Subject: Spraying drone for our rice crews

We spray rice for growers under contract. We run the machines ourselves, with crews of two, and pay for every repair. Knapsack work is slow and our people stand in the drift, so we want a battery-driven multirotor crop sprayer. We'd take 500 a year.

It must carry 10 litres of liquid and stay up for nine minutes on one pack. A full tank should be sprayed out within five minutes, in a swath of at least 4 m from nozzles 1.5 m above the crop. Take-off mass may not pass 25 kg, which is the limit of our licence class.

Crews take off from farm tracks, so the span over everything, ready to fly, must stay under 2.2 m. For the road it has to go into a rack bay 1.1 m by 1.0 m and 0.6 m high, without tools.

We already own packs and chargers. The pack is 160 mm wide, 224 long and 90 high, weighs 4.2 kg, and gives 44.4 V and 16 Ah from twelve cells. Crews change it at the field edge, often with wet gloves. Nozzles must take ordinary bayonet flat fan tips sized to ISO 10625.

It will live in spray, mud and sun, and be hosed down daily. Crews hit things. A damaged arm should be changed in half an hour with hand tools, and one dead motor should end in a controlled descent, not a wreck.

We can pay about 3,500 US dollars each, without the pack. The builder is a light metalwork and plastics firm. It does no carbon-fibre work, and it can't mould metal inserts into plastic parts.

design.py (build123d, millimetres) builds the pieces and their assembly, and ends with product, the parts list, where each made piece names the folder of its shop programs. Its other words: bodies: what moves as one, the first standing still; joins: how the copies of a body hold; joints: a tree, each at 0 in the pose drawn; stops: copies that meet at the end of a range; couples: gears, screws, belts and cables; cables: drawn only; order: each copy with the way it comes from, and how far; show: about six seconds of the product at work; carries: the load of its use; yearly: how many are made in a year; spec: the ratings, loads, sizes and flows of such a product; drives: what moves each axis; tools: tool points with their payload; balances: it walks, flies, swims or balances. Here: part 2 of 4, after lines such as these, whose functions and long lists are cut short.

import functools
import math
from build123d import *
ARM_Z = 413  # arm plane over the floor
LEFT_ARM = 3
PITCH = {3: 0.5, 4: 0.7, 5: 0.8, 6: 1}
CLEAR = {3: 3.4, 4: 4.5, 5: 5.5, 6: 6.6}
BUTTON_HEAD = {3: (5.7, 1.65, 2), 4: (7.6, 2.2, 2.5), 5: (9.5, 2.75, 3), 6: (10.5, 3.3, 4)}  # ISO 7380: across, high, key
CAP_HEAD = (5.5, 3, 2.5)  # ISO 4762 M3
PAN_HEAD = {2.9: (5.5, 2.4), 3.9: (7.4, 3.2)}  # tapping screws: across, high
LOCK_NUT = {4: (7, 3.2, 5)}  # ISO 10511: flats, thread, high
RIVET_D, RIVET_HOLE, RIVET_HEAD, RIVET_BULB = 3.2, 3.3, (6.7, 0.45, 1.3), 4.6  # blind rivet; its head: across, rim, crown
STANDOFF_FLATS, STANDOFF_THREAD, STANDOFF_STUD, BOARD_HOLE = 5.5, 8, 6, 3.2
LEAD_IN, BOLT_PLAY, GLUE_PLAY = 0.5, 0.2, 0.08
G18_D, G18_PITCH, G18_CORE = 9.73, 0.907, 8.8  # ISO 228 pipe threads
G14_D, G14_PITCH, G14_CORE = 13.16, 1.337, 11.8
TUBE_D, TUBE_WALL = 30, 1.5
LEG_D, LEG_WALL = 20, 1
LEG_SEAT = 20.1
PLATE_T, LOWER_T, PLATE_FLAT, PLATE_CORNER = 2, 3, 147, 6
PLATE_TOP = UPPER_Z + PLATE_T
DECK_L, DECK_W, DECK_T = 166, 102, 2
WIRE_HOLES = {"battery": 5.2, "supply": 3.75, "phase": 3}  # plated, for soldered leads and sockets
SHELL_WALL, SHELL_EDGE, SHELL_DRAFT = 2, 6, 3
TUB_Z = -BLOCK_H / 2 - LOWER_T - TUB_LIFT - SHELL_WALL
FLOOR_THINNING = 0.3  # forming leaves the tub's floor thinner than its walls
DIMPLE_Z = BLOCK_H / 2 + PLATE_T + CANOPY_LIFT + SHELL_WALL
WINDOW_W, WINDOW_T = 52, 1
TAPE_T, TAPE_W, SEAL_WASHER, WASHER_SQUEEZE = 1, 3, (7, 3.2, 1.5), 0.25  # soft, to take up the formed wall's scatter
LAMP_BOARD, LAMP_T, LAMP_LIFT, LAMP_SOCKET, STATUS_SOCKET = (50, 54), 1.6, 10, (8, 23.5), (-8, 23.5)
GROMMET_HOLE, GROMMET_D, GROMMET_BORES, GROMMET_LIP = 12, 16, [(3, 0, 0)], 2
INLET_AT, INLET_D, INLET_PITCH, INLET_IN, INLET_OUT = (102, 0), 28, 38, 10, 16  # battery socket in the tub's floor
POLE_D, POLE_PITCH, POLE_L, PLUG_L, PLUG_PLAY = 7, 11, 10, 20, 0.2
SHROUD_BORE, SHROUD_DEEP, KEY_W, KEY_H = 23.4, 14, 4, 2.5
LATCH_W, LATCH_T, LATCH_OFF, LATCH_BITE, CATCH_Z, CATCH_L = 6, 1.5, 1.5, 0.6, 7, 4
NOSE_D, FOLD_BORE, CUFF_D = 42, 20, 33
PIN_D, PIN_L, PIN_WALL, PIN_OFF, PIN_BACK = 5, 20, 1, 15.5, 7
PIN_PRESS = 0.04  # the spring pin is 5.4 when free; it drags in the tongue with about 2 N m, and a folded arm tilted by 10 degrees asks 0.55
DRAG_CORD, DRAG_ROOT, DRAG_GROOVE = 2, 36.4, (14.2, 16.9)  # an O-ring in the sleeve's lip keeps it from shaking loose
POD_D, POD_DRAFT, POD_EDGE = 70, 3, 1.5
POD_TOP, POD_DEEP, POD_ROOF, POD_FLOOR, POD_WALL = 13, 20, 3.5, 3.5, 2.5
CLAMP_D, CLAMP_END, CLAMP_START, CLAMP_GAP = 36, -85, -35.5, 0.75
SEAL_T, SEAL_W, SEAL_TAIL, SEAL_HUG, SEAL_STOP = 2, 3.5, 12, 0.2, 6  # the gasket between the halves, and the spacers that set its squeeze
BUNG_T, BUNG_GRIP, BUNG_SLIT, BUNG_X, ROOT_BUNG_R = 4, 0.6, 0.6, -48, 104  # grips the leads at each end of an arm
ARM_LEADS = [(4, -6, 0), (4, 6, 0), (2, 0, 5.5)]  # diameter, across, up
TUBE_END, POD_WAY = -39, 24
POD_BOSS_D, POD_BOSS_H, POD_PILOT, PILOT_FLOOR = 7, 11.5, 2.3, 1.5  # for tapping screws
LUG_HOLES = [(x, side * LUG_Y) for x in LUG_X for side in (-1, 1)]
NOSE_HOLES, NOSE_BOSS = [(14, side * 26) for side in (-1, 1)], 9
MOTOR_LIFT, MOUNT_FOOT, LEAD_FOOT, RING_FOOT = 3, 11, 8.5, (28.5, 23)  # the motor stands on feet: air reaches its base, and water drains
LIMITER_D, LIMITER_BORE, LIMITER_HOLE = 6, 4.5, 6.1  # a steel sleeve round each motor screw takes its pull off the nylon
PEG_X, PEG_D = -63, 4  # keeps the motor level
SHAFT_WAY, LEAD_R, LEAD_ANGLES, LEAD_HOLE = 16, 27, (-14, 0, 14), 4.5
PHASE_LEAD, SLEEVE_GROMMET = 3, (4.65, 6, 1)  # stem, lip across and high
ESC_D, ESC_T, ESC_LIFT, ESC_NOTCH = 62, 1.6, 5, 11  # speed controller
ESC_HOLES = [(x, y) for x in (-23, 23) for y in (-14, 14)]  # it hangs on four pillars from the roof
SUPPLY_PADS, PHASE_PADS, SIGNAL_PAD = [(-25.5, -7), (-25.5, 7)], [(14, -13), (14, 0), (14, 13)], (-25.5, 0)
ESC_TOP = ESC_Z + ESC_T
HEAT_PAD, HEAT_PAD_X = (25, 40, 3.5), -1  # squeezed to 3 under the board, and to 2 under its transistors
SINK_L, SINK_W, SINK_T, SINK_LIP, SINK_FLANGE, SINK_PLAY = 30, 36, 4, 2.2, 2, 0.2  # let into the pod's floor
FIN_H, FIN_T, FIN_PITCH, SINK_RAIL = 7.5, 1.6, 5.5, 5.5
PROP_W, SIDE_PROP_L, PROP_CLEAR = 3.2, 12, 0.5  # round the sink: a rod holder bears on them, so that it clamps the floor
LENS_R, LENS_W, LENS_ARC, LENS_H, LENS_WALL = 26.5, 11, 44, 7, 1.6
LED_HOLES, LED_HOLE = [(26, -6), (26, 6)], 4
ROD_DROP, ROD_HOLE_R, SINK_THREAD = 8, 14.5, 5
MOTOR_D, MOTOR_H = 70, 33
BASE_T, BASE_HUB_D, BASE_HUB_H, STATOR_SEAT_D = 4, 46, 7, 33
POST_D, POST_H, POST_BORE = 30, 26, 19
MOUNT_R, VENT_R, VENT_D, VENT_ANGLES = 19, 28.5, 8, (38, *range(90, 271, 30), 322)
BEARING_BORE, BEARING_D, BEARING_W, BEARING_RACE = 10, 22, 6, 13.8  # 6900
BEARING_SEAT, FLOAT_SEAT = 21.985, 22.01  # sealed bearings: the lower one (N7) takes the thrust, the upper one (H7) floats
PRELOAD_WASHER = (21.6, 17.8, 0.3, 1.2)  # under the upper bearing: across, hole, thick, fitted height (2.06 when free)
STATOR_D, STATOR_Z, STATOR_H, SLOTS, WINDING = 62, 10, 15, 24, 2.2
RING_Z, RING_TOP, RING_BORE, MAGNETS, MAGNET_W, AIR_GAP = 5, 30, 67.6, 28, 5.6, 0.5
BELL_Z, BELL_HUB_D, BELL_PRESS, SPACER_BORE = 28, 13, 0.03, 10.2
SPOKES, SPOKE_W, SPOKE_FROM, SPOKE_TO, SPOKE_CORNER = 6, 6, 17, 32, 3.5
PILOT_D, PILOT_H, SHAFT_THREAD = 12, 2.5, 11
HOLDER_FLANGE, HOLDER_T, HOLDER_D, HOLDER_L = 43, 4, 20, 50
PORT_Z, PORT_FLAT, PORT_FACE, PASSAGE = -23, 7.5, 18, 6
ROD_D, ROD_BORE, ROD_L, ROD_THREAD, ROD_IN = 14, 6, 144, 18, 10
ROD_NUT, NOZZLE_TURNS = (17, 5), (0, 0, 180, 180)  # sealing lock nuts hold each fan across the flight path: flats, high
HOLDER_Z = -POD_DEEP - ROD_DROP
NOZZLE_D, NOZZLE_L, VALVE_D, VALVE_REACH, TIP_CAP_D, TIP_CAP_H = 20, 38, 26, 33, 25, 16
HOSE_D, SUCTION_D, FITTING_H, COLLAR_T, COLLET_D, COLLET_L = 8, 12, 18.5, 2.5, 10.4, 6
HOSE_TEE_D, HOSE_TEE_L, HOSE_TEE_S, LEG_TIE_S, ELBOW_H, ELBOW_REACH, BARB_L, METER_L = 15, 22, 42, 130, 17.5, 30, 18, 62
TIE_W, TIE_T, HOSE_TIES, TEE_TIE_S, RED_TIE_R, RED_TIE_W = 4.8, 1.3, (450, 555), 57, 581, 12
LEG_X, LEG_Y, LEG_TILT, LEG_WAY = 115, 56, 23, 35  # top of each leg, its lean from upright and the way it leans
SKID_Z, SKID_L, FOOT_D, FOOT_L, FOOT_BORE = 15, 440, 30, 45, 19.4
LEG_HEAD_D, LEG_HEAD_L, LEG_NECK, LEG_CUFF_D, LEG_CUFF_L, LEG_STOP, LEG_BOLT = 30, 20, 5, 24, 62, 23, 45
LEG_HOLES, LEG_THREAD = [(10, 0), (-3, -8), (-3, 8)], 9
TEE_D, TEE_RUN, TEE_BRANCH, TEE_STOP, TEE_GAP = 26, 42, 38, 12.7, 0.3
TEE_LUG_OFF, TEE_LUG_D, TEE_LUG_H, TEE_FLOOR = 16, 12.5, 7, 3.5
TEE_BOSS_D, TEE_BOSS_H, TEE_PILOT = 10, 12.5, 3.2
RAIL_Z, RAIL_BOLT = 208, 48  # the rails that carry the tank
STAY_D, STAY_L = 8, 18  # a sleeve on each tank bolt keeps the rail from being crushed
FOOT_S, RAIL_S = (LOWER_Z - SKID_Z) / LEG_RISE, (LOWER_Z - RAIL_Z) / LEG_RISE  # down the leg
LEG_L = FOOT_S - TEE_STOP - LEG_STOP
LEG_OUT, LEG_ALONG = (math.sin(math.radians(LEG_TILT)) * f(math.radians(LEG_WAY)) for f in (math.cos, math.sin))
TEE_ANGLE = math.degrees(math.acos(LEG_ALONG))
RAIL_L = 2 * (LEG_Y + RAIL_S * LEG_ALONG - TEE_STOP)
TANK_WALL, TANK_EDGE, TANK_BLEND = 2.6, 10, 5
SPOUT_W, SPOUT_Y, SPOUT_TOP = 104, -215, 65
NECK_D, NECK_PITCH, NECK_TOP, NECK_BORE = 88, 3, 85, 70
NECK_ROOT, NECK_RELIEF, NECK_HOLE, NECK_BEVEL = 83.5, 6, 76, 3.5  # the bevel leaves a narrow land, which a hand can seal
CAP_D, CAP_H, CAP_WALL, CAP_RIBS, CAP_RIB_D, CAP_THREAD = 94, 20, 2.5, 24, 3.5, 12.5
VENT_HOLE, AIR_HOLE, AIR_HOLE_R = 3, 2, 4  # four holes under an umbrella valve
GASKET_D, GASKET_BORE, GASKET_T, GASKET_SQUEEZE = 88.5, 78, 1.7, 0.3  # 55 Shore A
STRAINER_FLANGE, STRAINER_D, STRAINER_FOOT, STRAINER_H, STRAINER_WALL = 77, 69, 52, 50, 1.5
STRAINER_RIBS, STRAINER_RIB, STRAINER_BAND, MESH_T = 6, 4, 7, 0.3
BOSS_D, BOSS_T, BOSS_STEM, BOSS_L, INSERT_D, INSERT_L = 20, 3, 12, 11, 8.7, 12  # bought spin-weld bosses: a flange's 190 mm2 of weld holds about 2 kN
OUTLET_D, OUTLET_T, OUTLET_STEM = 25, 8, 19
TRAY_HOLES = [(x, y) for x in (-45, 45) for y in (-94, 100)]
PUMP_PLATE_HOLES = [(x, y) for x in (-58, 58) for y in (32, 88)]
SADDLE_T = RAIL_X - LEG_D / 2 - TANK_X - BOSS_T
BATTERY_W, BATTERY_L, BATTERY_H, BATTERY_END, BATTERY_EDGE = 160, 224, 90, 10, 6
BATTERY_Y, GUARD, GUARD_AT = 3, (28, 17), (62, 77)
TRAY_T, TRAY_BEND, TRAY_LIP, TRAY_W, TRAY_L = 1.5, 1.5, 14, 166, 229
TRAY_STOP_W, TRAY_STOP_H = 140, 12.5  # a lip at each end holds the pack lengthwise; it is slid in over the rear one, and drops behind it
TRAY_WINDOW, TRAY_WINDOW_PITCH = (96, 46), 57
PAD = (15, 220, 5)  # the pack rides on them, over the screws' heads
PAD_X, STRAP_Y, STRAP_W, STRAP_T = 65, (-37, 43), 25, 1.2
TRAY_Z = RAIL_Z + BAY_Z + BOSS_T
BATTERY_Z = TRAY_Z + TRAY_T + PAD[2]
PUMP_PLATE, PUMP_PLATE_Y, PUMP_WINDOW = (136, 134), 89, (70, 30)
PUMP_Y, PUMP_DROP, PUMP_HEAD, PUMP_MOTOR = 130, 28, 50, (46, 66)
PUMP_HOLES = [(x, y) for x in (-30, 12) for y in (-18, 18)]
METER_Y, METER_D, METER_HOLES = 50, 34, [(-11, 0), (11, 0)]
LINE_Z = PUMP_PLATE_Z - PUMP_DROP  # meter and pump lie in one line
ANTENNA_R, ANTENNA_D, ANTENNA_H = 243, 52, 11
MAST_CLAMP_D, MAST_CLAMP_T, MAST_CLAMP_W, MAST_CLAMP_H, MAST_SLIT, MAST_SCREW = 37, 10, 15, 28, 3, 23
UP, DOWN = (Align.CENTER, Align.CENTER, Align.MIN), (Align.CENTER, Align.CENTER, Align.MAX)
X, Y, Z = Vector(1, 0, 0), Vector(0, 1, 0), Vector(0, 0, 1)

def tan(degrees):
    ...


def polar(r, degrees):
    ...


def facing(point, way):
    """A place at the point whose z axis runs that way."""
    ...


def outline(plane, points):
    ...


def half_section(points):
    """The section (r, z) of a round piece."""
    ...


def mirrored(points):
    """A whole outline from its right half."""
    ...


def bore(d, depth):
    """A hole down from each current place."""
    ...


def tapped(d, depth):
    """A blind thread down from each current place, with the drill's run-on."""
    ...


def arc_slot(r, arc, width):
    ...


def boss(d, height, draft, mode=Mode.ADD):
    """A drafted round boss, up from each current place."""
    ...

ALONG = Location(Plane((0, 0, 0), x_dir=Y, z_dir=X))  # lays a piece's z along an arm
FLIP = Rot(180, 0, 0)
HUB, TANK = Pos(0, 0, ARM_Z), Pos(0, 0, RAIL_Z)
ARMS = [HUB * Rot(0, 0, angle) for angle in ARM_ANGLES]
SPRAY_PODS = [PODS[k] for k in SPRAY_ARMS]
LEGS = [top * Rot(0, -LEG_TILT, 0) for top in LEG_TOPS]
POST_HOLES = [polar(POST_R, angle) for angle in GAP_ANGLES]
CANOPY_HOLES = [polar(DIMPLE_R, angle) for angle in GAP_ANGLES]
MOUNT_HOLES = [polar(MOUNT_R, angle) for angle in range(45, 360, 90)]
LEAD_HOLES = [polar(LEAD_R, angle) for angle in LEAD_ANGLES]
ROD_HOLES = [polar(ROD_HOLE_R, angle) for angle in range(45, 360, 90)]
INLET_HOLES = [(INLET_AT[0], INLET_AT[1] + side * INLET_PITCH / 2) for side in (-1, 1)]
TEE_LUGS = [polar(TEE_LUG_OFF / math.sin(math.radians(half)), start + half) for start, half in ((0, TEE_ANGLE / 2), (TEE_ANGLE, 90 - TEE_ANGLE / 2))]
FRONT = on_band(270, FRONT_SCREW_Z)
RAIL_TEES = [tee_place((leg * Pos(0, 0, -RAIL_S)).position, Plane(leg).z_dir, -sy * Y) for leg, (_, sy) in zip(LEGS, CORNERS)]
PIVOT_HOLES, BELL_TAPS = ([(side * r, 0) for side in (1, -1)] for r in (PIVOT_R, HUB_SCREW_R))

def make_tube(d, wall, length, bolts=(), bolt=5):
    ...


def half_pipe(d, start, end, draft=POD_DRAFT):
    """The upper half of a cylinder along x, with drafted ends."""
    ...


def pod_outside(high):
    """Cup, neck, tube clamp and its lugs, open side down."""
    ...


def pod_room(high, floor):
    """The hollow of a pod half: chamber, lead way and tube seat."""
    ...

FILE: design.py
def make_pod_top():
    """Carries the motor on its feet, and the speed controller on four pillars."""
    seat, ceiling, foot = POD_TOP + MOTOR_LIFT, POD_TOP - POD_ROOF, POD_EDGE + MOTOR_LIFT
    with BuildPart() as top:
        add(pod_outside(POD_TOP))
        with Locations((0, 0, seat - foot)):
            boss(RING_FOOT[0], foot, POD_DRAFT)
            for d, places in ((MOUNT_FOOT, MOUNT_HOLES), (POD_BOSS_D, NOSE_HOLES)):
                with Locations(*places):
                    boss(d, foot, POD_DRAFT)
        extrude(Pos(0, 0, POD_TOP) * arc_slot(LEAD_R, LEAD_ANGLES[-1] - LEAD_ANGLES[0], LEAD_FOOT), MOTOR_LIFT, dir=Z, taper=POD_DRAFT)
        with Locations((0, 0, POD_TOP)):
            boss(RING_FOOT[1], MOTOR_LIFT, -POD_DRAFT, Mode.SUBTRACT)
        add(pod_room(POD_TOP, POD_ROOF), mode=Mode.SUBTRACT)
        with Locations(Pos(PEG_X, 0, TUBE_D / 2 + 1) * FLIP):
            boss(PEG_D, TUBE_WALL + 1, 1)
        with Locations(*[Pos(x, y, ceiling) * FLIP for x, y in ESC_HOLES]):
            boss(POD_BOSS_D, ceiling - ESC_TOP, 1)
        with Locations(*[(x, y, ESC_TOP) for x, y in ESC_HOLES]):
            boss(POD_PILOT, ceiling - ESC_TOP, 0.5, Mode.SUBTRACT)
        for d, places in ((CLEAR[3], LUG_HOLES + NOSE_HOLES), (LIMITER_HOLE, MOUNT_HOLES), (LEAD_HOLE, LEAD_HOLES), (SHAFT_WAY, [(0, 0)])):
            with Locations(*places):
                boss(d, seat, -0.6, Mode.SUBTRACT)
    return top.part


def pod_pilots():
    """The blind holes that the base's tapping screws cut into."""
    depth = POD_BOSS_H - PILOT_FLOOR
    with BuildPart() as pilots:
        with Locations(*LUG_HOLES):
            boss(POD_PILOT + 2 * depth * tan(0.5), depth, 0.5)
    return pilots.part


def make_pod_base():
    """The lower half, open side down, with a window for the heat sink; no lead ends in it."""
    inside = POD_DEEP - POD_FLOOR
    with BuildPart() as base:
        add(pod_outside(POD_DEEP))
        with Locations(*[(x, y, CLAMP_GAP) for x, y in LUG_HOLES]):
            boss(POD_BOSS_D, POD_BOSS_H - CLAMP_GAP, POD_DRAFT)
        with Locations(*[(x, y, POD_DEEP - POD_EDGE) for x, y in NOSE_HOLES]):
            boss(POD_BOSS_D, POD_EDGE, POD_DRAFT)
        with BuildSketch(Plane.XY.offset(POD_DEEP)):
            with GridLocations(SINK_L + PROP_W + 2 * PROP_CLEAR, 2 * ROD_HOLES[0][1], 2, 2):
                RectangleRounded(PROP_W, SINK_RAIL, 0.8)
            with GridLocations(0, SINK_W + PROP_W + 2 * PROP_CLEAR, 1, 2):
                RectangleRounded(SIDE_PROP_L, PROP_W, 0.8)
        extrude(amount=ROD_DROP, taper=1)
        add(pod_room(POD_DEEP, POD_FLOOR), mode=Mode.SUBTRACT)
        add(pod_pilots(), mode=Mode.SUBTRACT)
        with BuildSketch(Plane.XY.offset(inside)):
            RectangleRounded(SINK_L + 2 * SINK_PLAY, SINK_W + 2 * SINK_PLAY, 0.5)
            with Locations(*LED_HOLES):
                Circle(LED_HOLE / 2)
        extrude(amount=POD_FLOOR, taper=-1, mode=Mode.SUBTRACT)
        with Locations(*NOSE_HOLES):
            boss(CLEAR[3], POD_DEEP, -0.5, Mode.SUBTRACT)
    return base.part


def heat_sink_section():
    """Flange, fins and the two rails that carry a drop rod; y = 0 is the inside of the pod's floor."""
    root = SINK_FLANGE - SINK_T
    with BuildSketch() as section:
        Rectangle(SINK_W + 2 * SINK_LIP, SINK_FLANGE, align=(Align.CENTER, Align.MIN))
        Rectangle(SINK_W, -root, align=(Align.CENTER, Align.MAX))
        with GridLocations(FIN_PITCH, 0, 2, 1):
            Rectangle(FIN_T, POD_FLOOR + FIN_H, align=(Align.CENTER, Align.MAX))
        with GridLocations(SINK_W - FIN_T, 0, 2, 1):
            Rectangle(FIN_T, POD_FLOOR + FIN_H, align=(Align.CENTER, Align.MAX))
        with GridLocations(2 * ROD_HOLES[0][1], 0, 2, 1):
            Rectangle(SINK_RAIL, POD_FLOOR + ROD_DROP, align=(Align.CENTER, Align.MAX))
        fillet(section.vertices().filter_by(lambda v: v.Y < -0.1), 0.6)
    return section.sketch


SINK_TAPS = [facing((y, -POD_FLOOR - ROD_DROP, SINK_L / 2 + x), -Y) for x, y in ROD_HOLES]


def make_heat_sink():
    with BuildPart() as sink:
        extrude(heat_sink_section(), SINK_L)
        with Locations(*SINK_TAPS):
            tapped(3, SINK_THREAD)
    return sink.part


def pod_gasket_sketch():
    """Runs round the cup and the nose screws, along the neck, and ends against the tube."""
    toward_hub = (Align.MAX, Align.CENTER)
    with BuildSketch() as plan:
        Circle(POD_D / 2)
        Rectangle(-CLAMP_START, POD_WAY + 6, align=toward_hub)
        with Locations((CLAMP_START, 0)):
            Rectangle(SEAL_TAIL, CLAMP_D, align=toward_hub)
        Circle(POD_D / 2 - SEAL_W, mode=Mode.SUBTRACT)
        with Locations(*NOSE_HOLES):
            Circle(ESC_NOTCH / 2 - 0.3)
            Circle(SEAL_STOP / 2, mode=Mode.SUBTRACT)
        Rectangle(POD_D, POD_WAY, align=toward_hub, mode=Mode.SUBTRACT)
        with Locations((TUBE_END, 0)):
            Rectangle(POD_D, TUBE_D - 2 * SEAL_HUG, align=toward_hub, mode=Mode.SUBTRACT)
    return plan.sketch


def make_pod_gasket():
    with BuildPart() as gasket:
        extrude(pod_gasket_sketch(), SEAL_T)
    return gasket.part


def make_lead_bung():
    """Slit to each hole, so that it goes round leads that already have their plugs; the tube squeezes the slits shut."""
    with BuildPart() as bung:
        with BuildSketch():
            Circle((TUBE_D - 2 * TUBE_WALL + BUNG_GRIP) / 2)
            for d, across, up in ARM_LEADS:
                with Locations(Pos(across, up) * Rot(0, 0, math.degrees(math.atan2(up, across)))):
                    Circle(d / 2, mode=Mode.SUBTRACT)
                    Rectangle(TUBE_D, BUNG_SLIT, align=(Align.MIN, Align.CENTER), mode=Mode.SUBTRACT)
        extrude(amount=BUNG_T)
    return bung.part


def lens_room():
    with BuildPart() as room:
        extrude(arc_slot(LENS_R, LENS_ARC, LENS_W - 2 * LENS_WALL), LENS_H - LENS_WALL, dir=Z, taper=POD_DRAFT)
    return room.part


def make_lens():
    with BuildPart() as lens:
        extrude(arc_slot(LENS_R, LENS_ARC, LENS_W), LENS_H, dir=Z, taper=POD_DRAFT)
        fillet(lens.edges().group_by(Axis.Z)[-1], LENS_WALL)
        add(lens_room(), mode=Mode.SUBTRACT)
    return lens.part


def make_speed_controller():
    with BuildPart() as board:
        with BuildSketch() as plan:
            Circle(ESC_D / 2)
            with Locations(*NOSE_HOLES):
                Circle(ESC_NOTCH / 2, mode=Mode.SUBTRACT)
            fillet(plan.vertices().filter_by(lambda v: abs(v.Y) > 1), 1.5)
            for d, places in ((BOARD_HOLE, ESC_HOLES), (WIRE_HOLES["supply"], SUPPLY_PADS), (WIRE_HOLES["phase"], PHASE_PADS)):
                with Locations(*places):
                    Circle(d / 2, mode=Mode.SUBTRACT)
        extrude(amount=ESC_T)
    return board.part


# ================================================================ Motors
BASE_OUTSIDE = [(MOTOR_D / 2 - LEAD_IN, 0), (MOTOR_D / 2, LEAD_IN), (MOTOR_D / 2, BASE_T), (BASE_HUB_D / 2, BASE_T), (BASE_HUB_D / 2, BASE_HUB_H), (STATOR_SEAT_D / 2, BASE_HUB_H),
                (STATOR_SEAT_D / 2, STATOR_Z), (POST_D / 2, STATOR_Z), (POST_D / 2, POST_H - LEAD_IN), (POST_D / 2 - LEAD_IN, POST_H)]
PRELOAD_Z = POST_H - BEARING_W - PRELOAD_WASHER[3]
BASE_INSIDE = [(FLOAT_SEAT / 2 + LEAD_IN, POST_H), (FLOAT_SEAT / 2, POST_H - LEAD_IN), (FLOAT_SEAT / 2, PRELOAD_Z), (POST_BORE / 2, PRELOAD_Z),
               (POST_BORE / 2, BEARING_W), (BEARING_SEAT / 2, BEARING_W), (BEARING_SEAT / 2, LEAD_IN), (BEARING_SEAT / 2 + LEAD_IN, 0)]
VENT_HOLES = [polar(VENT_R, angle) for angle in VENT_ANGLES]


def make_motor_base():
    with BuildPart() as base:
        revolve(half_section(BASE_OUTSIDE + BASE_INSIDE), Axis.Z)
        for d, places in ((4, MOUNT_HOLES), (3, NOSE_HOLES), (LEAD_HOLE, LEAD_HOLES), (VENT_D, VENT_HOLES)):
            with Locations(*places):
                Hole(d / 2, POST_H)
    return base.part


BELL_BORE, BELL_SPIGOT = BEARING_BORE - BELL_PRESS, RING_BORE - GLUE_PLAY
BELL_OUTSIDE = [(BELL_HUB_D / 2, POST_H), (BELL_HUB_D / 2, BELL_Z), (BELL_SPIGOT / 2 - LEAD_IN, BELL_Z), (BELL_SPIGOT / 2, BELL_Z + LEAD_IN), (BELL_SPIGOT / 2, RING_TOP),
                (MOTOR_D / 2, RING_TOP), (MOTOR_D / 2, MOTOR_H - 1.5), (MOTOR_D / 2 - 1.5, MOTOR_H)]


def bell_windows():
    with BuildSketch() as windows:
        Circle(SPOKE_TO)
        Circle(SPOKE_FROM, mode=Mode.SUBTRACT)
        with PolarLocations(SPOKE_TO / 2, SPOKES, start_angle=180 / SPOKES):
            Rectangle(SPOKE_TO + 2, SPOKE_W, mode=Mode.SUBTRACT)
        fillet(windows.vertices().filter_by(lambda v: abs(v.Y) > 0.1), SPOKE_CORNER)
    return windows.sketch


def make_motor_bell():
    with BuildPart() as bell:
        revolve(half_section([(BELL_BORE / 2, POST_H), *BELL_OUTSIDE, (BELL_BORE / 2 + LEAD_IN, MOTOR_H), (BELL_BORE / 2, MOTOR_H - LEAD_IN)]), Axis.Z)
        extrude(bell_windows(), MOTOR_H, mode=Mode.SUBTRACT)
        with Locations(*BELL_TAPS):
            Hole(4 / 2, MOTOR_H)
    return bell.part


SHAFT_END = 0.2  # short of the lower bearing's face, so that the end screw clamps the races
SHAFT_OUTSIDE = [(BEARING_BORE / 2 - LEAD_IN, SHAFT_END), (BEARING_BORE / 2, SHAFT_END + LEAD_IN), (BEARING_BORE / 2, MOTOR_H), (PILOT_D / 2, MOTOR_H), (PILOT_D / 2, MOTOR_H + PILOT_H - LEAD_IN), (PILOT_D / 2 - LEAD_IN, MOTOR_H + PILOT_H)]


def make_motor_shaft():
    """Its head holds the bell down and centres the propeller."""
    with BuildPart() as shaft:
        revolve(half_section([(0, SHAFT_END), *SHAFT_OUTSIDE, (0, MOTOR_H + PILOT_H)]), Axis.Z)
        with Locations(Pos(0, 0, SHAFT_END) * FLIP):
            tapped(6, SHAFT_THREAD)
    return shaft.part


def make_race_spacer():
    return make_tube(BELL_HUB_D, (BELL_HUB_D - SPACER_BORE) / 2, POST_H - 2 * BEARING_W)


# ================================================================ Drop rods
HOLDER_OUTSIDE = [(HOLDER_D / 2 - 1, -HOLDER_L), (HOLDER_D / 2, 5 - HOLDER_L), (HOLDER_D / 2, -HOLDER_T), (HOLDER_FLANGE / 2, -HOLDER_T), (HOLDER_FLANGE / 2, -LEAD_IN), (HOLDER_FLANGE / 2 - LEAD_IN, 0)]
HOLDER_THREAD, HOLDER_DRILL, HOLDER_PASSAGE = ROD_IN + 2, ROD_IN + 5, HOLDER_L + PORT_Z + 6
PORT_THREAD, PORT_DRILL = 7.5, 10


def make_rod_holder():
    """Hangs under the pod; the hose comes in at its side and the rod screws into its foot."""
    with BuildPart() as holder:
        revolve(half_section([(0, -HOLDER_L), *HOLDER_OUTSIDE, (0, 0)]), Axis.Z)
        with Locations(Pos(0, 0, -HOLDER_L) * FLIP):
            bore(G14_D, HOLDER_THREAD)
            bore(G14_CORE, HOLDER_DRILL)
            bore(PASSAGE, HOLDER_PASSAGE)
        with Locations(facing((-PORT_FLAT, 0, PORT_Z), -X)):
            bore(G18_D, PORT_THREAD)
            bore(G18_CORE, PORT_DRILL)
        with Locations((-PORT_FLAT, 0, PORT_Z)):
            Box(HOLDER_D, HOLDER_D, PORT_FACE, align=(Align.MAX, Align.CENTER, Align.CENTER), mode=Mode.SUBTRACT)
        with Locations(*ROD_HOLES):
            bore(CLEAR[3], HOLDER_T)
    return holder.part


ROD_RELIEF, ROD_ROOT = 2.5, 11.3
ROD_END = [(ROD_ROOT / 2, 0), (G14_D / 2, -0.9), (G14_D / 2, ROD_RELIEF - ROD_THREAD), (ROD_ROOT / 2, ROD_RELIEF - ROD_THREAD), (ROD_ROOT / 2, -ROD_THREAD), (ROD_D / 2, -ROD_THREAD)]


def make_drop_rod():
    with BuildPart() as rod:
        revolve(half_section([(ROD_BORE / 2, 0), *ROD_END, *((r, -ROD_L - z) for r, z in reversed(ROD_END)), (ROD_BORE / 2, -ROD_L)]), Axis.Z)
    return rod.part


# ================================================================ Legs
LEG_SOCKET_OUTSIDE = [(LEG_CUFF_D / 2 - LEAD_IN, -LEG_CUFF_L), (LEG_CUFF_D / 2, LEAD_IN - LEG_CUFF_L), (LEG_CUFF_D / 2, -LEG_HEAD_L - LEG_NECK), (LEG_HEAD_D / 2, -LEG_HEAD_L), (LEG_HEAD_D / 2, LEG_HEAD_D / 4)]
LEG_SOCKET_INSIDE = [(LEG_SEAT / 2, -LEG_STOP), (LEG_SEAT / 2, LEAD_IN - LEG_CUFF_L), (LEG_SEAT / 2 + LEAD_IN, -LEG_CUFF_L)]
LEG_FACE = Rot(0, LEG_TILT, 0)  # the slanted face that lies against the lower plate


def make_leg_socket():
    with BuildPart() as socket:
        revolve(half_section([*LEG_SOCKET_OUTSIDE, (0, LEG_HEAD_D / 4), (0, -LEG_STOP), *LEG_SOCKET_INSIDE]), Axis.Z)
        split(bisect_by=Plane(LEG_FACE), keep=Keep.BOTTOM)
        with Locations(*[LEG_FACE * Pos(*hole) for hole in LEG_HOLES]):
            tapped(4, LEG_THREAD)
        with Locations(facing((0, 0, -LEG_BOLT), Y)):
            Hole((4 + BOLT_PLAY) / 2, LEG_CUFF_D)
    return socket.part


def peg_hole(tee):
    """Where a rail tee's peg enters its leg."""
    return facing(LEG_D / 2 * tee + (0, 0, LEG_L + LEG_STOP - RAIL_S), tee)


LEG_PEGS = [peg_hole(Plane(leg.inverse() * tee).z_dir) for leg, tee in zip(LEGS[:2], RAIL_TEES)]  # one for each hand
SKID_PEGS = [SKID_L / 2 + side * (LEG_Y + FOOT_S * LEG_ALONG) for side in (-1, 1)]


def make_leg():
    with BuildPart() as leg:
        add(make_tube(LEG_D, LEG_WALL, LEG_L, [LEG_L + LEG_STOP - LEG_BOLT], bolt=4))
        with Locations(*LEG_PEGS):
            bore(PEG_D + BOLT_PLAY, LEG_D / 4)
    return leg.part


def make_skid():
    return make_tube(LEG_D, LEG_WALL, SKID_L, SKID_PEGS, bolt=PEG_D)


RAIL_BOLTS = (RAIL_L / 2 - RAIL_BOLT, RAIL_L / 2 + RAIL_BOLT)
RAIL_STAYS = [facing((0, LEG_D / 2, s), Y) for s in RAIL_BOLTS]


def make_tank_rail():
    with BuildPart() as rail:
        add(make_tube(LEG_D, LEG_WALL, RAIL_L, RAIL_BOLTS, bolt=6))
        with Locations(*RAIL_STAYS):
            bore(STAY_D + BOLT_PLAY, LEG_D / 2)
    return rail.part


def tee_room():
    """Half of the two tubes that meet in a tee."""
    with BuildPart() as room:
        add(half_pipe(LEG_D, -2 * TEE_RUN, 2 * TEE_RUN))
        add(half_pipe(LEG_D - 0.02, 0, 3 * TEE_BRANCH), rotation=(0, 0, TEE_ANGLE))
    return room.part


def tee_half(lug_d, lug_h):
    """Half of a split tee, open side down; two screws in its crotch draw it onto both tubes."""
    with BuildPart() as tee:
        add(half_pipe(TEE_D, -TEE_RUN / 2, TEE_RUN / 2))
        add(half_pipe(TEE_D - 0.6, 0, TEE_BRANCH), rotation=(0, 0, TEE_ANGLE))
        with BuildSketch():
            Polygon((TEE_RUN / 2 - 3, 0), TEE_LUGS[0], polar(TEE_BRANCH - 4, TEE_ANGLE), TEE_LUGS[1], (3 - TEE_RUN / 2, 0), align=None)
        extrude(amount=TEE_FLOOR, taper=POD_DRAFT)
        with Locations(*TEE_LUGS):
            boss(lug_d, lug_h, POD_DRAFT)
        add(tee_room(), mode=Mode.SUBTRACT)
        split(bisect_by=Plane.XY.offset(TEE_GAP), keep=Keep.TOP)
    return tee.part


def make_tee_front():
    """Its peg keeps it from sliding along the tube in its run."""
    with BuildPart() as tee:
        add(tee_half(TEE_LUG_D, TEE_LUG_H))
        with Locations(Pos(0, 0, LEG_D / 2 + 1) * FLIP):
            boss(PEG_D, LEG_WALL + 1.5, 1)
        with Locations(*TEE_LUGS):
            Hole(CLEAR[4] / 2, TEE_LUG_H)
        with Locations(*[(x, y, TEE_FLOOR) for x, y in TEE_LUGS]):
            boss(PAN_HEAD[3.9][0] + 0.6, TEE_D / 2, -1, Mode.SUBTRACT)
    return tee.part


def make_tee_back():
    with BuildPart() as tee:
        add(tee_half(TEE_BOSS_D, TEE_BOSS_H))
        with Locations(*TEE_LUGS):
            boss(TEE_PILOT, TEE_D / 2, -0.5, Mode.SUBTRACT)
        mirror(about=Plane.XZ, mode=Mode.REPLACE)
    return tee.part


# ================================================================ On the tank
NECK_H = NECK_TOP - SPOUT_TOP
NECK_OUTSIDE = [(NECK_HOLE / 2 - LEAD_IN, -TANK_WALL), (NECK_HOLE / 2 - 0.05, LEAD_IN - TANK_WALL), (NECK_HOLE / 2 - 0.05, 0), (NECK_ROOT / 2, 0), (NECK_ROOT / 2, NECK_RELIEF - 2), (NECK_D / 2, NECK_RELIEF),
                (NECK_D / 2, NECK_H - 2), (NECK_D / 2 - NECK_BEVEL, NECK_H)]


def make_tank_neck():
    """Spin-welded onto the spout."""
    with BuildPart() as neck:
        revolve(half_section([(NECK_BORE / 2, -TANK_WALL), *NECK_OUTSIDE, (NECK_BORE / 2, NECK_H)]), Axis.Z)
    return neck.part


CAP_ROOF, CAP_GROOVE = CAP_H - CAP_WALL, GASKET_D - 0.08


@functools.cache
def filler_cap_outside():
    with BuildPart() as cap:
        boss(CAP_D, CAP_H, 1)
        fillet(cap.edges().group_by(Axis.Z)[-1], 2)
        with PolarLocations(CAP_D / 2 - 0.6, CAP_RIBS):
            boss(CAP_RIB_D, CAP_H - 3, 1)
        revolve(half_section([(CAP_D / 2 - 7, CAP_H), (CAP_D / 2 - 6.5, CAP_H + 1.2), (CAP_D / 2 - 4, CAP_H + 1.2), (CAP_D / 2 - 3.5, CAP_H)]), Axis.Z)  # a stiffening bead
        Hole(VENT_HOLE / 2, 2 * CAP_H)
        with PolarLocations(AIR_HOLE_R, 4):
            Hole(AIR_HOLE / 2, 2 * CAP_H)
    return cap.part


def make_filler_cap():
    """The gasket sits in the thread's run-out."""
    with BuildPart() as cap:
        add(filler_cap_outside())
        revolve(half_section([(0, 0), (NECK_D / 2, 0), (NECK_D / 2, CAP_THREAD), (CAP_GROOVE / 2, CAP_THREAD), (CAP_GROOVE / 2, CAP_ROOF), (0, CAP_ROOF)]), Axis.Z, mode=Mode.SUBTRACT)
    return cap.part


def make_cap_gasket():
    with BuildPart() as gasket:
        with BuildSketch():
            Circle(GASKET_D / 2)
            Circle(GASKET_BORE / 2, mode=Mode.SUBTRACT)
        extrude(amount=GASKET_T + GASKET_SQUEEZE)
    return gasket.part


def strainer_r(z, inset=0.0):
    """The basket's radius at z under its flange."""
    return STRAINER_D / 2 + z / STRAINER_H * (STRAINER_D - STRAINER_FOOT) / 2 - inset


def strainer_plug():
    w = STRAINER_WALL
    return half_section([(0, w - STRAINER_H), (strainer_r(w - STRAINER_H, w), w - STRAINER_H), (strainer_r(w, w), w), (0, w)])


def make_strainer():
    """A cage that hangs in the neck and carries the mesh: flange, band, ribs and a pierced floor."""
    w, foot = STRAINER_WALL, STRAINER_FOOT / 2
    with BuildPart() as rib:
        section = outline(Plane.XY.offset(-STRAINER_H), [(foot - 2 * w, -STRAINER_RIB), (foot - 0.2, -STRAINER_RIB / 2), (foot - 0.2, STRAINER_RIB / 2), (foot - 2 * w, STRAINER_RIB)])
        way = Vector(STRAINER_D / 2 - foot, 0, STRAINER_H)
        extrude(section, 0.9 * way.length, dir=way)
    with BuildPart() as strainer:
        revolve(half_section([(0, -STRAINER_BAND), (strainer_r(-STRAINER_BAND), -STRAINER_BAND), (strainer_r(0), 0), (STRAINER_FLANGE / 2, 0), (STRAINER_FLANGE / 2, w), (0, w)]), Axis.Z)
        with PolarLocations(0, STRAINER_RIBS):
            add(rib.part)
        revolve(half_section([(0, -STRAINER_H), (strainer_r(-STRAINER_H, w), -STRAINER_H), (strainer_r(w - STRAINER_H, w), w - STRAINER_H), (0, w - STRAINER_H)]), Axis.Z)
        revolve(strainer_plug(), Axis.Z, mode=Mode.SUBTRACT)
        with PolarLocations(STRAINER_FOOT / 3.4, STRAINER_RIBS):
            Hole(STRAINER_FOOT / 9, 2 * STRAINER_H)
    return strainer.part


OUTLET_OUTSIDE = [(OUTLET_STEM / 2 - LEAD_IN, -TANK_WALL), (OUTLET_STEM / 2 - 0.05, LEAD_IN - TANK_WALL), (OUTLET_STEM / 2 - 0.05, 0), (OUTLET_D / 2, 0), (OUTLET_D / 2, OUTLET_T)]


def make_outlet_boss():
    with BuildPart() as outlet:
        revolve(half_section([(G14_D / 2, -TANK_WALL), *OUTLET_OUTSIDE, (G14_D / 2, OUTLET_T)]), Axis.Z)
    return outlet.part


def tray_cutouts():
    with BuildSketch() as cutouts:
        with Locations(*TRAY_HOLES):
            Circle(CLEAR[6] / 2)
        with Locations((0, BATTERY_Y)):
            with GridLocations(0, TRAY_WINDOW_PITCH, 1, 3):
                RectangleRounded(*TRAY_WINDOW, 10)
    return cutouts.sketch


def tray_channel(width, lip):
    with BuildSketch() as channel:
        Rectangle(width, lip, align=(Align.CENTER, Align.MIN))
        fillet(channel.vertices().group_by(Axis.Y)[0], TRAY_BEND + TRAY_T)
        with Locations((0, TRAY_T)):
            RectangleRounded(width - 2 * TRAY_T, 2 * lip, TRAY_BEND, align=(Align.CENTER, Align.MIN), mode=Mode.SUBTRACT)
    return channel.sketch


TRAY_FLOOR_L = TRAY_L - 2 * (TRAY_BEND + TRAY_T)


def make_battery_tray():
    with BuildPart() as tray:
        extrude(Pos(0, BATTERY_Y) * (Plane.XZ * tray_channel(TRAY_W, TRAY_LIP)), TRAY_FLOOR_L / 2, both=True)
        extrude(Pos(0, BATTERY_Y) * (Plane.YZ * tray_channel(TRAY_L, TRAY_STOP_H)), TRAY_STOP_W / 2, both=True)
        extrude(tray_cutouts(), TRAY_T, mode=Mode.SUBTRACT)
    return tray.part


def make_battery_pad():
    with BuildPart() as pad:
        with BuildSketch():
            RectangleRounded(*PAD[:2], 4)
        extrude(amount=PAD[2])
    return pad.part


PUMP_SCREWS = [(x, PUMP_Y + y) for x, y in PUMP_HOLES] + [(x, METER_Y + y) for x, y in METER_HOLES]


def make_pump_plate():
    with BuildPart() as plate:
        with BuildSketch():
            RectangleRounded(*PUMP_PLATE, 10)
            with Locations((0, -PUMP_PLATE_Y)):
                with Locations(*PUMP_PLATE_HOLES):
                    Circle(CLEAR[6] / 2, mode=Mode.SUBTRACT)
                with Locations(*PUMP_SCREWS):
                    Circle(CLEAR[4] / 2, mode=Mode.SUBTRACT)
            with Locations((0, -6)):
                RectangleRounded(*PUMP_WINDOW, 10, mode=Mode.SUBTRACT)
        extrude(amount=PLATE_T)
    return plate.part


# ================================================================ Bought: fasteners
@functools.cache
def make_screw(d, length):
    """ISO 7380 button head screw."""
    across, high, key = BUTTON_HEAD[d]
    with BuildPart() as screw:
        with BuildSketch(Plane.XZ):
            with BuildLine():
                Polyline((0.22 * across, high), (0, high), (0, -length), (d / 2 - 0.6 * PITCH[d], -length), (d / 2, 0.6 * PITCH[d] - length), (d / 2, 0), (across / 2, 0), (across / 2, 0.15 * high))
                ThreePointArc((across / 2, 0.15 * high), (0.38 * across, 0.68 * high), (0.22 * across, high))
            make_face()
        revolve(axis=Axis.Z)
        with BuildSketch(Plane.XY.offset(high)):
            RegularPolygon(key / 2, 6, major_radius=False)
        extrude(amount=-0.6 * high, mode=Mode.SUBTRACT)
    return screw.part

@functools.cache
def make_lock_nut(d):
    flats, thread, high = LOCK_NUT[d]
    with BuildPart() as nut:
        with BuildSketch():
            RegularPolygon(flats / 2, 6, major_radius=False)
        extrude(amount=thread)
        Cylinder(0.47 * flats, high, align=UP)
        Hole(d / 2, high)
    return nut.part


@functools.cache
def make_ring(d, hole, high):
    """A washer, bush or bearing race."""
    return make_tube(d, (d - hole) / 2, high)


@functools.cache
def make_tank_boss():
    """Closed spin-weld boss; it comes with its brass insert moulded in. The driver's notches and the insert's knurl aren't drawn"""
    with BuildPart() as fitting:
        Cylinder(BOSS_D / 2, BOSS_T, align=UP)
        Cylinder(BOSS_STEM / 2, BOSS_L, align=DOWN)
        chamfer(fitting.edges().group_by(Axis.Z)[0], LEAD_IN)
        with Locations((0, 0, BOSS_T)):
            bore(INSERT_D, INSERT_L)
    return fitting.part


@functools.cache
def make_cap_screw(length):
    """ISO 4762 M3 socket cap screw."""
    across, high, key = CAP_HEAD
    with BuildPart() as screw:
        Cylinder(3 / 2, length, align=DOWN)
        chamfer(screw.edges().group_by(Axis.Z)[0], 0.6 * PITCH[3])
        Cylinder(across / 2, high, align=UP)
        with BuildSketch(Plane.XY.offset(high)):
            RegularPolygon(key / 2, 6, major_radius=False)
        extrude(amount=-0.6 * high, mode=Mode.SUBTRACT)
    return screw.part


@functools.cache
def make_tapping_screw(d, length):
    across, high = PAN_HEAD[d]
    with BuildPart() as screw:
        revolve(half_section([(0, -length), (0.1 * d, -length), (d / 2, 0.8 * d - length), (d / 2, 0), (across / 2, 0), (across / 2, 0.58 * high), (0.33 * across, high), (0, high)]), Axis.Z)
        with Locations((0, 0, high)):
            for turn in (0, 90):
                Box(d, 0.9, 0.6 * high, rotation=(0, 0, turn), align=DOWN, mode=Mode.SUBTRACT)
    return screw.part


def make_pin():
    """ISO 8752 slotted spring pin, as fitted."""
    r = (PIN_D + PIN_PRESS) / 2
    with BuildPart() as pin:
        revolve(half_section([(r - PIN_WALL, 0), (r - PIN_WALL / 2, 0), (r, 1), (r, PIN_L - 1), (r - PIN_WALL / 2, PIN_L), (r - PIN_WALL, PIN_L)]), Axis.Z)
        Box(PIN_D, 0.6, PIN_L, align=(Align.MIN, Align.CENTER, Align.MIN), mode=Mode.SUBTRACT)
    return pin.part


@functools.cache
def make_rivet():
    """Sealed blind rivet, as set through a cuff and its tube."""
    (across, rim, crown), r, back = RIVET_HEAD, RIVET_D / 2, (TUBE_D - CUFF_D) / 2 - TUBE_WALL
    with BuildPart() as rivet:
        with BuildSketch(Plane.XZ):
            with BuildLine():
                Polyline((across / 2, rim), (across / 2, 0), (r, 0), (r, back))
                ThreePointArc((r, back), (RIVET_BULB / 2, back - 1.3), (r, back - 2.6))
                Polyline((r, back - 2.6), (0, back - 2.6), (0, 0), (1, 0), (1, crown))
                ThreePointArc((1, crown), (0.32 * across, 0.8 * crown), (across / 2, rim))
            make_face()
        revolve(axis=Axis.Z)
    return rivet.part


@functools.cache
def make_wave_washer(d, hole, thick, high):
    """Three waves, at its fitted height."""
    def rim(r):
        return Edge.make_spline([(*polar(r, angle), (high - thick) / 2 * (1 + math.cos(math.radians(3 * angle)))) for angle in range(0, 360, 10)], periodic=True)

    with BuildPart() as washer:
        extrude(Face.make_surface_from_curves(rim(hole / 2), rim(d / 2)), thick, dir=Z)
    return washer.part


def make_rod_nut():
    flats, high = ROD_NUT
    with BuildPart() as nut:
        with BuildSketch():
            RegularPolygon(flats / 2, 6, major_radius=False)
        extrude(amount=high)
        Hole(G14_D / 2, high)
    return nut.part


def make_drag_ring():
    with BuildPart() as ring:
        Torus((DRAG_ROOT - DRAG_CORD) / 2, DRAG_CORD / 2)
    return ring.part


@functools.cache
def make_standoff(length, stud=0):
    """M3 hexagon standoff: tapped at its foot, and tapped or studded at its top."""
    with BuildPart() as standoff:
        with BuildSketch():
            RegularPolygon(STANDOFF_FLATS / 2, 6, major_radius=False)
        extrude(amount=length)
        with Locations(FLIP):
            bore(3, min(length, STANDOFF_THREAD))
        with Locations((0, 0, length)):
            if stud:
                Cylinder(3 / 2, stud, align=UP)
            else:
                bore(3, min(length, STANDOFF_THREAD))
    return standoff.part


def make_window_tape(height):
    with BuildPart() as tape:
        with BuildSketch():
            RectangleRounded(WINDOW_W, height, 2)
            Rectangle(WINDOW_W - 2 * TAPE_W, height - 2 * TAPE_W, mode=Mode.SUBTRACT)
        extrude(amount=TAPE_T)
    return tape.part


def make_grommet(hole, d, bores):
    """Pushed in from outside, over its tapered lip."""
    back = -SHELL_WALL - 1.5 * GROMMET_LIP
    with BuildPart() as grommet:
        revolve(half_section([(0, GROMMET_LIP), (d / 2 - 1, GROMMET_LIP), (d / 2, 0), (hole / 2, 0), (hole / 2, -SHELL_WALL), (hole / 2 + 0.8, -SHELL_WALL), (hole / 2 - 0.5, back), (0, back)]), Axis.Z)
        for lead, x, y in bores:
            with Locations((x, y)):
                Hole(lead / 2, -back)
    return grommet.part


def make_saddle():
    """Seats a 20 mm tube on a flat face."""
    with BuildPart() as saddle:
        Cylinder(BOSS_D / 2 - 2, SADDLE_T + 4, align=UP)
        with Locations(facing((0, 0, SADDLE_T + LEG_D / 2), X)):
            Hole(LEG_D / 2, LEG_D)
        Hole(CLEAR[6] / 2, LEG_D)
    return saddle.part


def make_tie(d, other=0, width=TIE_W):
    """A cable tie drawn round a tube, and round a hose or fitting that lies against it toward +x."""
    apart = (d + other) / 2
    lean = math.degrees(math.acos((d - other) / 2 / apart))

    def loop(grow, mode):
        Circle(d / 2 + grow, mode=mode)
        if other:
            (ax, ay), (bx, by) = polar(d / 2 + grow, lean), polar(other / 2 + grow, lean)
            Polygon((ax, -ay), (apart + bx, -by), (apart + bx, by), (ax, ay), align=None, mode=mode)
            with Locations((apart, 0)):
                Circle(other / 2 + grow, mode=mode)

    with BuildPart() as tie:
        with BuildSketch():
            loop(TIE_T, Mode.ADD)
            with Locations((0, d / 2 + 2.5)):
                RectangleRounded(6, 4.5, 1)
            loop(0, Mode.SUBTRACT)
        extrude(amount=width / 2, both=True)
    return tie.part


def make_foot():
    with BuildPart() as foot:
        revolve(half_section([(0, 5), (FOOT_D / 2, 5), (FOOT_D / 2, 5 - FOOT_L), (FOOT_BORE / 2, 5 - FOOT_L), (FOOT_BORE / 2, 0), (0, 0)]), Axis.Z)
        fillet(foot.edges().filter_by(GeomType.CIRCLE).filter_by(lambda e: e.radius > LEG_D / 2 + 1), 3)
    return foot.part


# ================================================================ Bought: motor parts
def make_stator():
    """Laminated core with a coil on each tooth."""
    yoke, tip = POST_D / 2 + 5, STATOR_D / 2 - 1.5
    with BuildPart() as stator:
        with BuildSketch(Plane.XY.offset(STATOR_Z)):
            Circle(STATOR_D / 2)
            Circle(tip, mode=Mode.SUBTRACT)
            with PolarLocations(tip, SLOTS, start_angle=180 / SLOTS):
                Rectangle(5, 1.6, mode=Mode.SUBTRACT)
            Circle(yoke)
            Circle((POST_D + GLUE_PLAY) / 2, mode=Mode.SUBTRACT)
        extrude(amount=STATOR_H)
        with BuildSketch(Plane.XY.offset(STATOR_Z - WINDING)):
            with PolarLocations((yoke + tip) / 2, SLOTS):
                Rectangle(tip - yoke + 0.8, 4.6)
        extrude(amount=STATOR_H + 2 * WINDING)
    return stator.part


@functools.cache
def make_lead_grommet():
    stem, lip, high = SLEEVE_GROMMET
    with BuildPart() as grommet:
        Cylinder(stem / 2, BASE_T, align=DOWN)
        Cylinder(lip / 2, high, align=UP)
        Hole(PHASE_LEAD / 2, BASE_T)
    return grommet.part


def make_magnet_ring():
    """Steel ring lined with magnets."""
    face = STATOR_D / 2 + AIR_GAP
    with BuildPart() as ring:
        with Locations((0, 0, RING_Z)):
            add(make_ring(MOTOR_D, RING_BORE, RING_TOP - RING_Z))
        with BuildSketch(Plane.XY.offset(STATOR_Z)):
            with PolarLocations(face, MAGNETS):
                Rectangle(RING_BORE / 2 - face + 0.2, MAGNET_W, align=(Align.MIN, Align.CENTER))
        extrude(amount=STATOR_H)
    return ring.part


# ================================================================ Bought: spray line
def make_push_fitting():
    """G1/8 to 8 mm tube; the hexagon seats on z = 0."""
    with BuildPart() as body:
        with BuildSketch():
            RegularPolygon(7, 6, major_radius=False)
        extrude(amount=5)
        Cylinder(6.9, FITTING_H, align=UP)
        Cylinder(G18_D / 2, 6, align=DOWN)
        Hole(PASSAGE / 2, FITTING_H)
        with Locations((0, 0, FITTING_H)):
            bore(HOSE_D + 0.2, 16)
            bore(COLLET_D, COLLET_L)
    return body.part


def make_release_collar():
    """The collet of a push-in socket."""
    with BuildPart() as collar:
        Cylinder(HOSE_D / 2 + 2.5, COLLAR_T, align=UP)
        Cylinder(COLLET_D / 2, COLLET_L, align=DOWN)
        Hole((HOSE_D + 0.2) / 2, COLLET_L)
    return collar.part


def make_outlet_elbow():
    """G1/4 to 12 mm tube, which leaves toward -y."""
    with BuildPart() as elbow:
        with BuildSketch():
            RegularPolygon(8, 6, major_radius=False)
        extrude(amount=5.5)
        Cylinder(G14_D / 2, 7, align=DOWN)
        Cylinder(7.5, ELBOW_H, align=UP)
        with Locations(facing((0, 9, ELBOW_H), -Y)):
            Cylinder(10.5, ELBOW_REACH + 9, align=UP)
        with Locations((0, 0, ELBOW_H)):
            bore(8.4, ELBOW_H + 7)
        with Locations(facing((0, -ELBOW_REACH, ELBOW_H), -Y)):
            bore(SUCTION_D + 0.2, 23)
            bore(9, ELBOW_REACH + 5)
    return elbow.part


TEE_MOUTHS = [facing(HOSE_TEE_L * way, way) for way in (-Y, Y, -Z)]


def make_hose_tee(threaded):
    """Push-in tee for 8 mm tube: its run lies along y, its branch points down and is a socket or a G1/4 stud."""
    with BuildPart() as tee:
        with Locations(facing((0, 0, 0), Y)):
            Cylinder(HOSE_TEE_D / 2 - 0.3, 2 * HOSE_TEE_L)
        with Locations((0, 0, HOSE_TEE_D / 2)):
            Cylinder(HOSE_TEE_D / 2, HOSE_TEE_L + HOSE_TEE_D / 2, align=DOWN)
        if threaded:
            Cylinder(G14_D / 2, HOSE_TEE_L + 7, align=DOWN)
        with Locations(facing((0, 0, 0), Y)):
            Hole((HOSE_D + 0.2) / 2, HOSE_TEE_L)
        bore(HOSE_D if threaded else HOSE_D + 0.1, 2 * HOSE_TEE_L)
        with Locations(*TEE_MOUTHS[:2 if threaded else 3]):
            bore(COLLET_D, COLLET_L)
    return tee.part


def make_nozzle_body():
    """G1/4 inlet on z = 0, anti-drip valve toward -x, bayonet spigot below."""
    with BuildPart() as body:
        Cylinder(NOZZLE_D / 2, NOZZLE_L - 8, align=DOWN)
        Cylinder(7.5, NOZZLE_L + 8, align=DOWN)
        with Locations(facing((0, 0, -21), -X)):
            Cylinder(8, VALVE_REACH, align=UP)
        with BuildSketch(Plane.YZ.offset(-VALVE_REACH)):
            with Locations((0, -21)):
                Circle(VALVE_D / 2 - 1)
                with PolarLocations(VALVE_D / 2 - 1.5, 8):
                    Circle(1.5)
        extrude(amount=16)
        bore(G14_D, ROD_IN + 2)
        bore(PASSAGE, NOZZLE_L + 8)
    return body.part


def make_nozzle_cap():
    """Winged bayonet cap with its flat fan tip."""
    with BuildPart() as cap:
        Cylinder(TIP_CAP_D / 2 - 2, TIP_CAP_H, align=DOWN)
        Box(TIP_CAP_D + 4, 4, TIP_CAP_H - 3, align=DOWN)
        Cylinder(5, TIP_CAP_H + 6, align=DOWN)
        bore(15, 8)
        bore(PASSAGE, TIP_CAP_H + 3)
        bore(1.2, TIP_CAP_H + 6)
        with Locations((0, 0, -TIP_CAP_H - 6)):
            Box(12, 1.4, 3, mode=Mode.SUBTRACT)
    return cap.part


PUMP_SHAFT_X = -PUMP_HEAD + 12 - PUMP_MOTOR[1]  # the far end of the pump's motor


def make_pump():
    """Diaphragm head with its ports along y, and the motor toward -x."""
    with BuildPart() as pump:
        with BuildSketch(Plane.YZ.offset(12 - PUMP_HEAD)):
            RectangleRounded(PUMP_HEAD, PUMP_HEAD, 9)
        extrude(amount=PUMP_HEAD + 6)
        with BuildSketch(Plane.YZ.offset(PUMP_SHAFT_X)):
            Circle(PUMP_MOTOR[0] / 2 - 2)
            with PolarLocations(PUMP_MOTOR[0] / 2 - 2, 16):
                Rectangle(4, 2.5)
        extrude(amount=PUMP_MOTOR[1])
        with Locations(*[(x, y, PUMP_DROP) for x, y in PUMP_HOLES]):
            Cylinder(5, 13, align=DOWN)
            bore(4, 11)
        with Locations(facing((0, -PUMP_HEAD / 2, 0), -Y)):
            Cylinder(4.5, BARB_L, align=UP)
        with Locations(facing((0, PUMP_HEAD / 2, 0), Y)):
            bore(G14_D, 9)
            bore(7, PUMP_HEAD + BARB_L)
        with Locations(facing((PUMP_SHAFT_X, 0, 0), X)):
            Cylinder(3.03, 94, align=UP, mode=Mode.SUBTRACT)
        for x, d, length in ((10, 27, 46), (74, 21, 14)):  # rotor and eccentric chambers
            with Locations(facing((PUMP_SHAFT_X + x, 0, 0), X)):
                Cylinder(d / 2, length, align=UP, mode=Mode.SUBTRACT)
    return pump.part


def make_pump_rotor():
    with BuildPart() as rotor:
        for x, off, d, length in ((1, 0, 6, 92.9), (10.1, 0, 26, 45.8), (76, 2, 16, 10)):  # shaft, magnets, eccentric
            with Locations(facing((PUMP_SHAFT_X + x, 0, off), X)):
                Cylinder(d / 2, length, align=UP)
    return rotor.part


def make_flow_meter():
    with BuildPart() as meter:
        with Locations((0, 0, PUMP_DROP)):
            Cylinder(METER_D / 2, PUMP_DROP + 11, align=DOWN)
        with Locations(facing((0, 0, 0), Y)):
            Cylinder(7.5, METER_D + 6)
            Cylinder(4.5, METER_L)
            Hole(3.5, METER_L)
        Cylinder(METER_D / 2 - 5, 12, mode=Mode.SUBTRACT)
        with Locations(*[(x, y, PUMP_DROP) for x, y in METER_HOLES]):
            bore(4, 11)
    return meter.part


def make_mesh():
    inset, floor, top = STRAINER_WALL, STRAINER_WALL - STRAINER_H, -2
    with BuildPart() as mesh:
        revolve(half_section([(0, floor), (strainer_r(floor, inset), floor), (strainer_r(top, inset), top), (strainer_r(top, inset + MESH_T), top), (strainer_r(floor, inset + MESH_T), floor + MESH_T), (0, floor + MESH_T)]), Axis.Z)
    return mesh.part


def make_vent():
    """Its skirt lifts off the air holes as the tank empties, and shuts them against a splash."""
    with BuildPart() as vent:
        revolve(half_section([(0, 2), (1, 2), (2.2, 0), (VENT_HOLE / 2, 0), (VENT_HOLE / 2, -CAP_WALL), (6, -CAP_WALL), (2, -CAP_WALL - 1.5), (0, -CAP_WALL - 1.5)]), Axis.Z)
    return vent.part


# ================================================================ Bought: electrics
def make_battery_block(length):
    with BuildPart() as block:
        with BuildSketch(Plane.XZ):
            RectangleRounded(BATTERY_W, BATTERY_H, BATTERY_EDGE, align=(Align.CENTER, Align.MIN))
        extrude(amount=-length)
    return block.part


def make_battery_guard():
    with BuildPart() as guard:
        with BuildSketch(Plane.XZ):
            RectangleRounded(*GUARD, 4)
        extrude(amount=1.5)
    return guard.part


def make_strap():
    """Runs under the tray and over the battery."""
    top, waist = BATTERY_Z + BATTERY_H - TRAY_Z, TRAY_LIP
    with BuildPart() as strap:
        with BuildSketch(Plane.XZ):
            for grow, mode in ((STRAP_T, Mode.ADD), (0, Mode.SUBTRACT)):
                with BuildSketch(Plane.XZ, mode=Mode.PRIVATE) as loop:
                    Polygon(*mirrored([(TRAY_W / 2 + grow, -grow), (TRAY_W / 2 + grow, waist), (BATTERY_W / 2 + grow, top - BATTERY_EDGE - 1), (BATTERY_W / 2 + grow, top + grow)]), align=None)
                    fillet(loop.vertices().group_by(Axis.Y)[0], TRAY_BEND + TRAY_T + grow)
                    fillet(loop.vertices().group_by(Axis.Y)[-1], BATTERY_EDGE + grow)
                add(loop.sketch_local, mode=mode)
        extrude(amount=STRAP_W / 2, both=True)
    return strap.part


POLES = [(0, side * POLE_PITCH / 2) for side in (-1, 1)]
SHROUD_R = INLET_D / 2 - PLUG_PLAY


def make_inlet():
    """Two-pole battery socket; its flange lies on the inside of the tub's floor. Its pins, dead until plugged, stand back in a keyed shroud."""
    with BuildPart() as inlet:
        with BuildSketch():
            SlotCenterToCenter(INLET_PITCH, 12, rotation=90)
            Circle(INLET_D / 2 + 2)
        extrude(amount=6)
        Cylinder(SHROUD_R, INLET_IN, align=UP)
        Cylinder(SHROUD_R, INLET_OUT, align=DOWN)
        with BuildSketch(Plane.XY.offset(-INLET_OUT)):
            Circle(SHROUD_BORE / 2)
            with Locations((-SHROUD_BORE / 2, 0)):
                Rectangle(2 * KEY_H, KEY_W, mode=Mode.SUBTRACT)
        extrude(amount=SHROUD_DEEP, mode=Mode.SUBTRACT)
        with Locations(*[(x, y, SHROUD_DEEP - INLET_OUT) for x, y in POLES]):
            Cylinder(POLE_D / 2, POLE_L, align=DOWN)
        with Locations((SHROUD_R - LATCH_BITE - PLUG_PLAY, 0, CATCH_Z - INLET_OUT)):
            Box(LATCH_W, 2 * LATCH_W, CATCH_L, align=(Align.MIN, Align.CENTER, Align.MIN), mode=Mode.SUBTRACT)  # the latch's notch
        with Locations((0, -INLET_PITCH / 2), (0, INLET_PITCH / 2)):
            Hole(3 / 2, 6)
    return inlet.part


def make_battery_plug():
    """The pack's live contacts lie sunk in its nose; a keyway lets it in one way only, and a thumb latch holds it."""
    nose, inner, outer = SHROUD_DEEP - LEAD_IN, SHROUD_R + LATCH_OFF, SHROUD_R + LATCH_OFF + LATCH_T
    hook, tail = CATCH_Z + PLUG_PLAY / 2, 3 - PLUG_L
    with BuildPart() as plug:
        Cylinder(SHROUD_R, PLUG_L, align=DOWN)
        chamfer(plug.edges().group_by(Axis.Z)[0], 2)
        with BuildSketch():
            Circle(SHROUD_BORE / 2 - PLUG_PLAY)
            with Locations((-SHROUD_BORE / 2, 0)):
                Rectangle(2 * (KEY_H + PLUG_PLAY), KEY_W + 2 * PLUG_PLAY, mode=Mode.SUBTRACT)
        extrude(amount=nose)
        with Locations(*[(x, y, nose) for x, y in POLES]):
            bore(POLE_D, nose - 1)
        latch = [(SHROUD_R - 1, -2), (inner, -2), (inner, hook), (SHROUD_R - LATCH_BITE, hook), (SHROUD_R - LATCH_BITE, hook + 1), (SHROUD_R + LATCH_BITE, hook + CATCH_L - 0.5), (outer, hook + CATCH_L - 0.5),
                 (outer, tail), (inner, tail), (inner, -2 - LATCH_T), (SHROUD_R - 1, -2 - LATCH_T)]
        extrude(outline(Plane.XZ, latch), LATCH_W / 2, both=True)
    return plug.part


def make_module(size):
    """A cased electronic module with a row of sockets at each end."""
    w, l, h = size
    with BuildPart() as module:
        with BuildSketch():
            RectangleRounded(w, l, 3)
        extrude(amount=h)
        chamfer(module.edges().group_by(Axis.Z)[-1], 1.2)
        with Locations((0, 0, h / 2)):
            with GridLocations(w / 4, l, 3, 2):
                Box(w / 5, 6, 4, mode=Mode.SUBTRACT)
    return module.part


def make_antenna():
    with BuildPart() as antenna:
        Cylinder(ANTENNA_D / 2, ANTENNA_H, align=UP)
        fillet(antenna.edges().group_by(Axis.Z)[-1], 6)
        fillet(antenna.edges().group_by(Axis.Z)[0], 2)
    return antenna.part


def make_heat_pad():
    with BuildPart() as pad:
        Box(*HEAT_PAD, align=UP)
    return pad.part


# ================================================================ Assembly
def lifted(places, z, flipped=False):
    return [Pos(x, y, z) * (FLIP if flipped else Location()) for x, y in places]


def on_each(frames, places):
    return [frame * place for frame in frames for place in places]


def through_bolt(s, d):
    """The places of a bolt's head and its nut, across a round piece of diameter d."""
    return facing((0, d / 2, s), Y), facing((0, -d / 2, s), -Y)


FLOOR_Z = ARM_Z + TUB_Z
DECK_TOP = PLATE_TOP + DECK_T
LAMP = HUB * FRONT * Pos(0, 0, -SHELL_WALL - LAMP_LIFT - LAMP_T)
SHELL_SCREWS = lifted(CANOPY_HOLES, ARM_Z + DIMPLE_Z) + lifted(POST_HOLES + INLET_HOLES, FLOOR_Z + FLOOR_THINNING, True) + [HUB * FRONT]
INLET = Pos(*INLET_AT, FLOOR_Z + SHELL_WALL)
MAST = ARMS[LEFT_ARM] * Pos(ANTENNA_R, 0, MAST_CLAMP_H)
MAST_CLAMP = ARMS[LEFT_ARM] * Pos(ANTENNA_R - MAST_CLAMP_T / 2, 0, 0) * ALONG
PORTS = [pod * facing((-PORT_FLAT, 0, HOLDER_Z + PORT_Z), -X) for pod in SPRAY_PODS]
HOSE_TEES = [leg * Pos((LEG_CUFF_D + HOSE_TEE_D) / 2, 0, -HOSE_TEE_S) for leg in LEGS[:2]]
PUMP = Pos(0, PUMP_Y, LINE_Z)
PUMP_TEE = PUMP * Location(Plane((0, PUMP_HEAD / 2 + HOSE_TEE_L, 0), x_dir=Z, z_dir=Y))
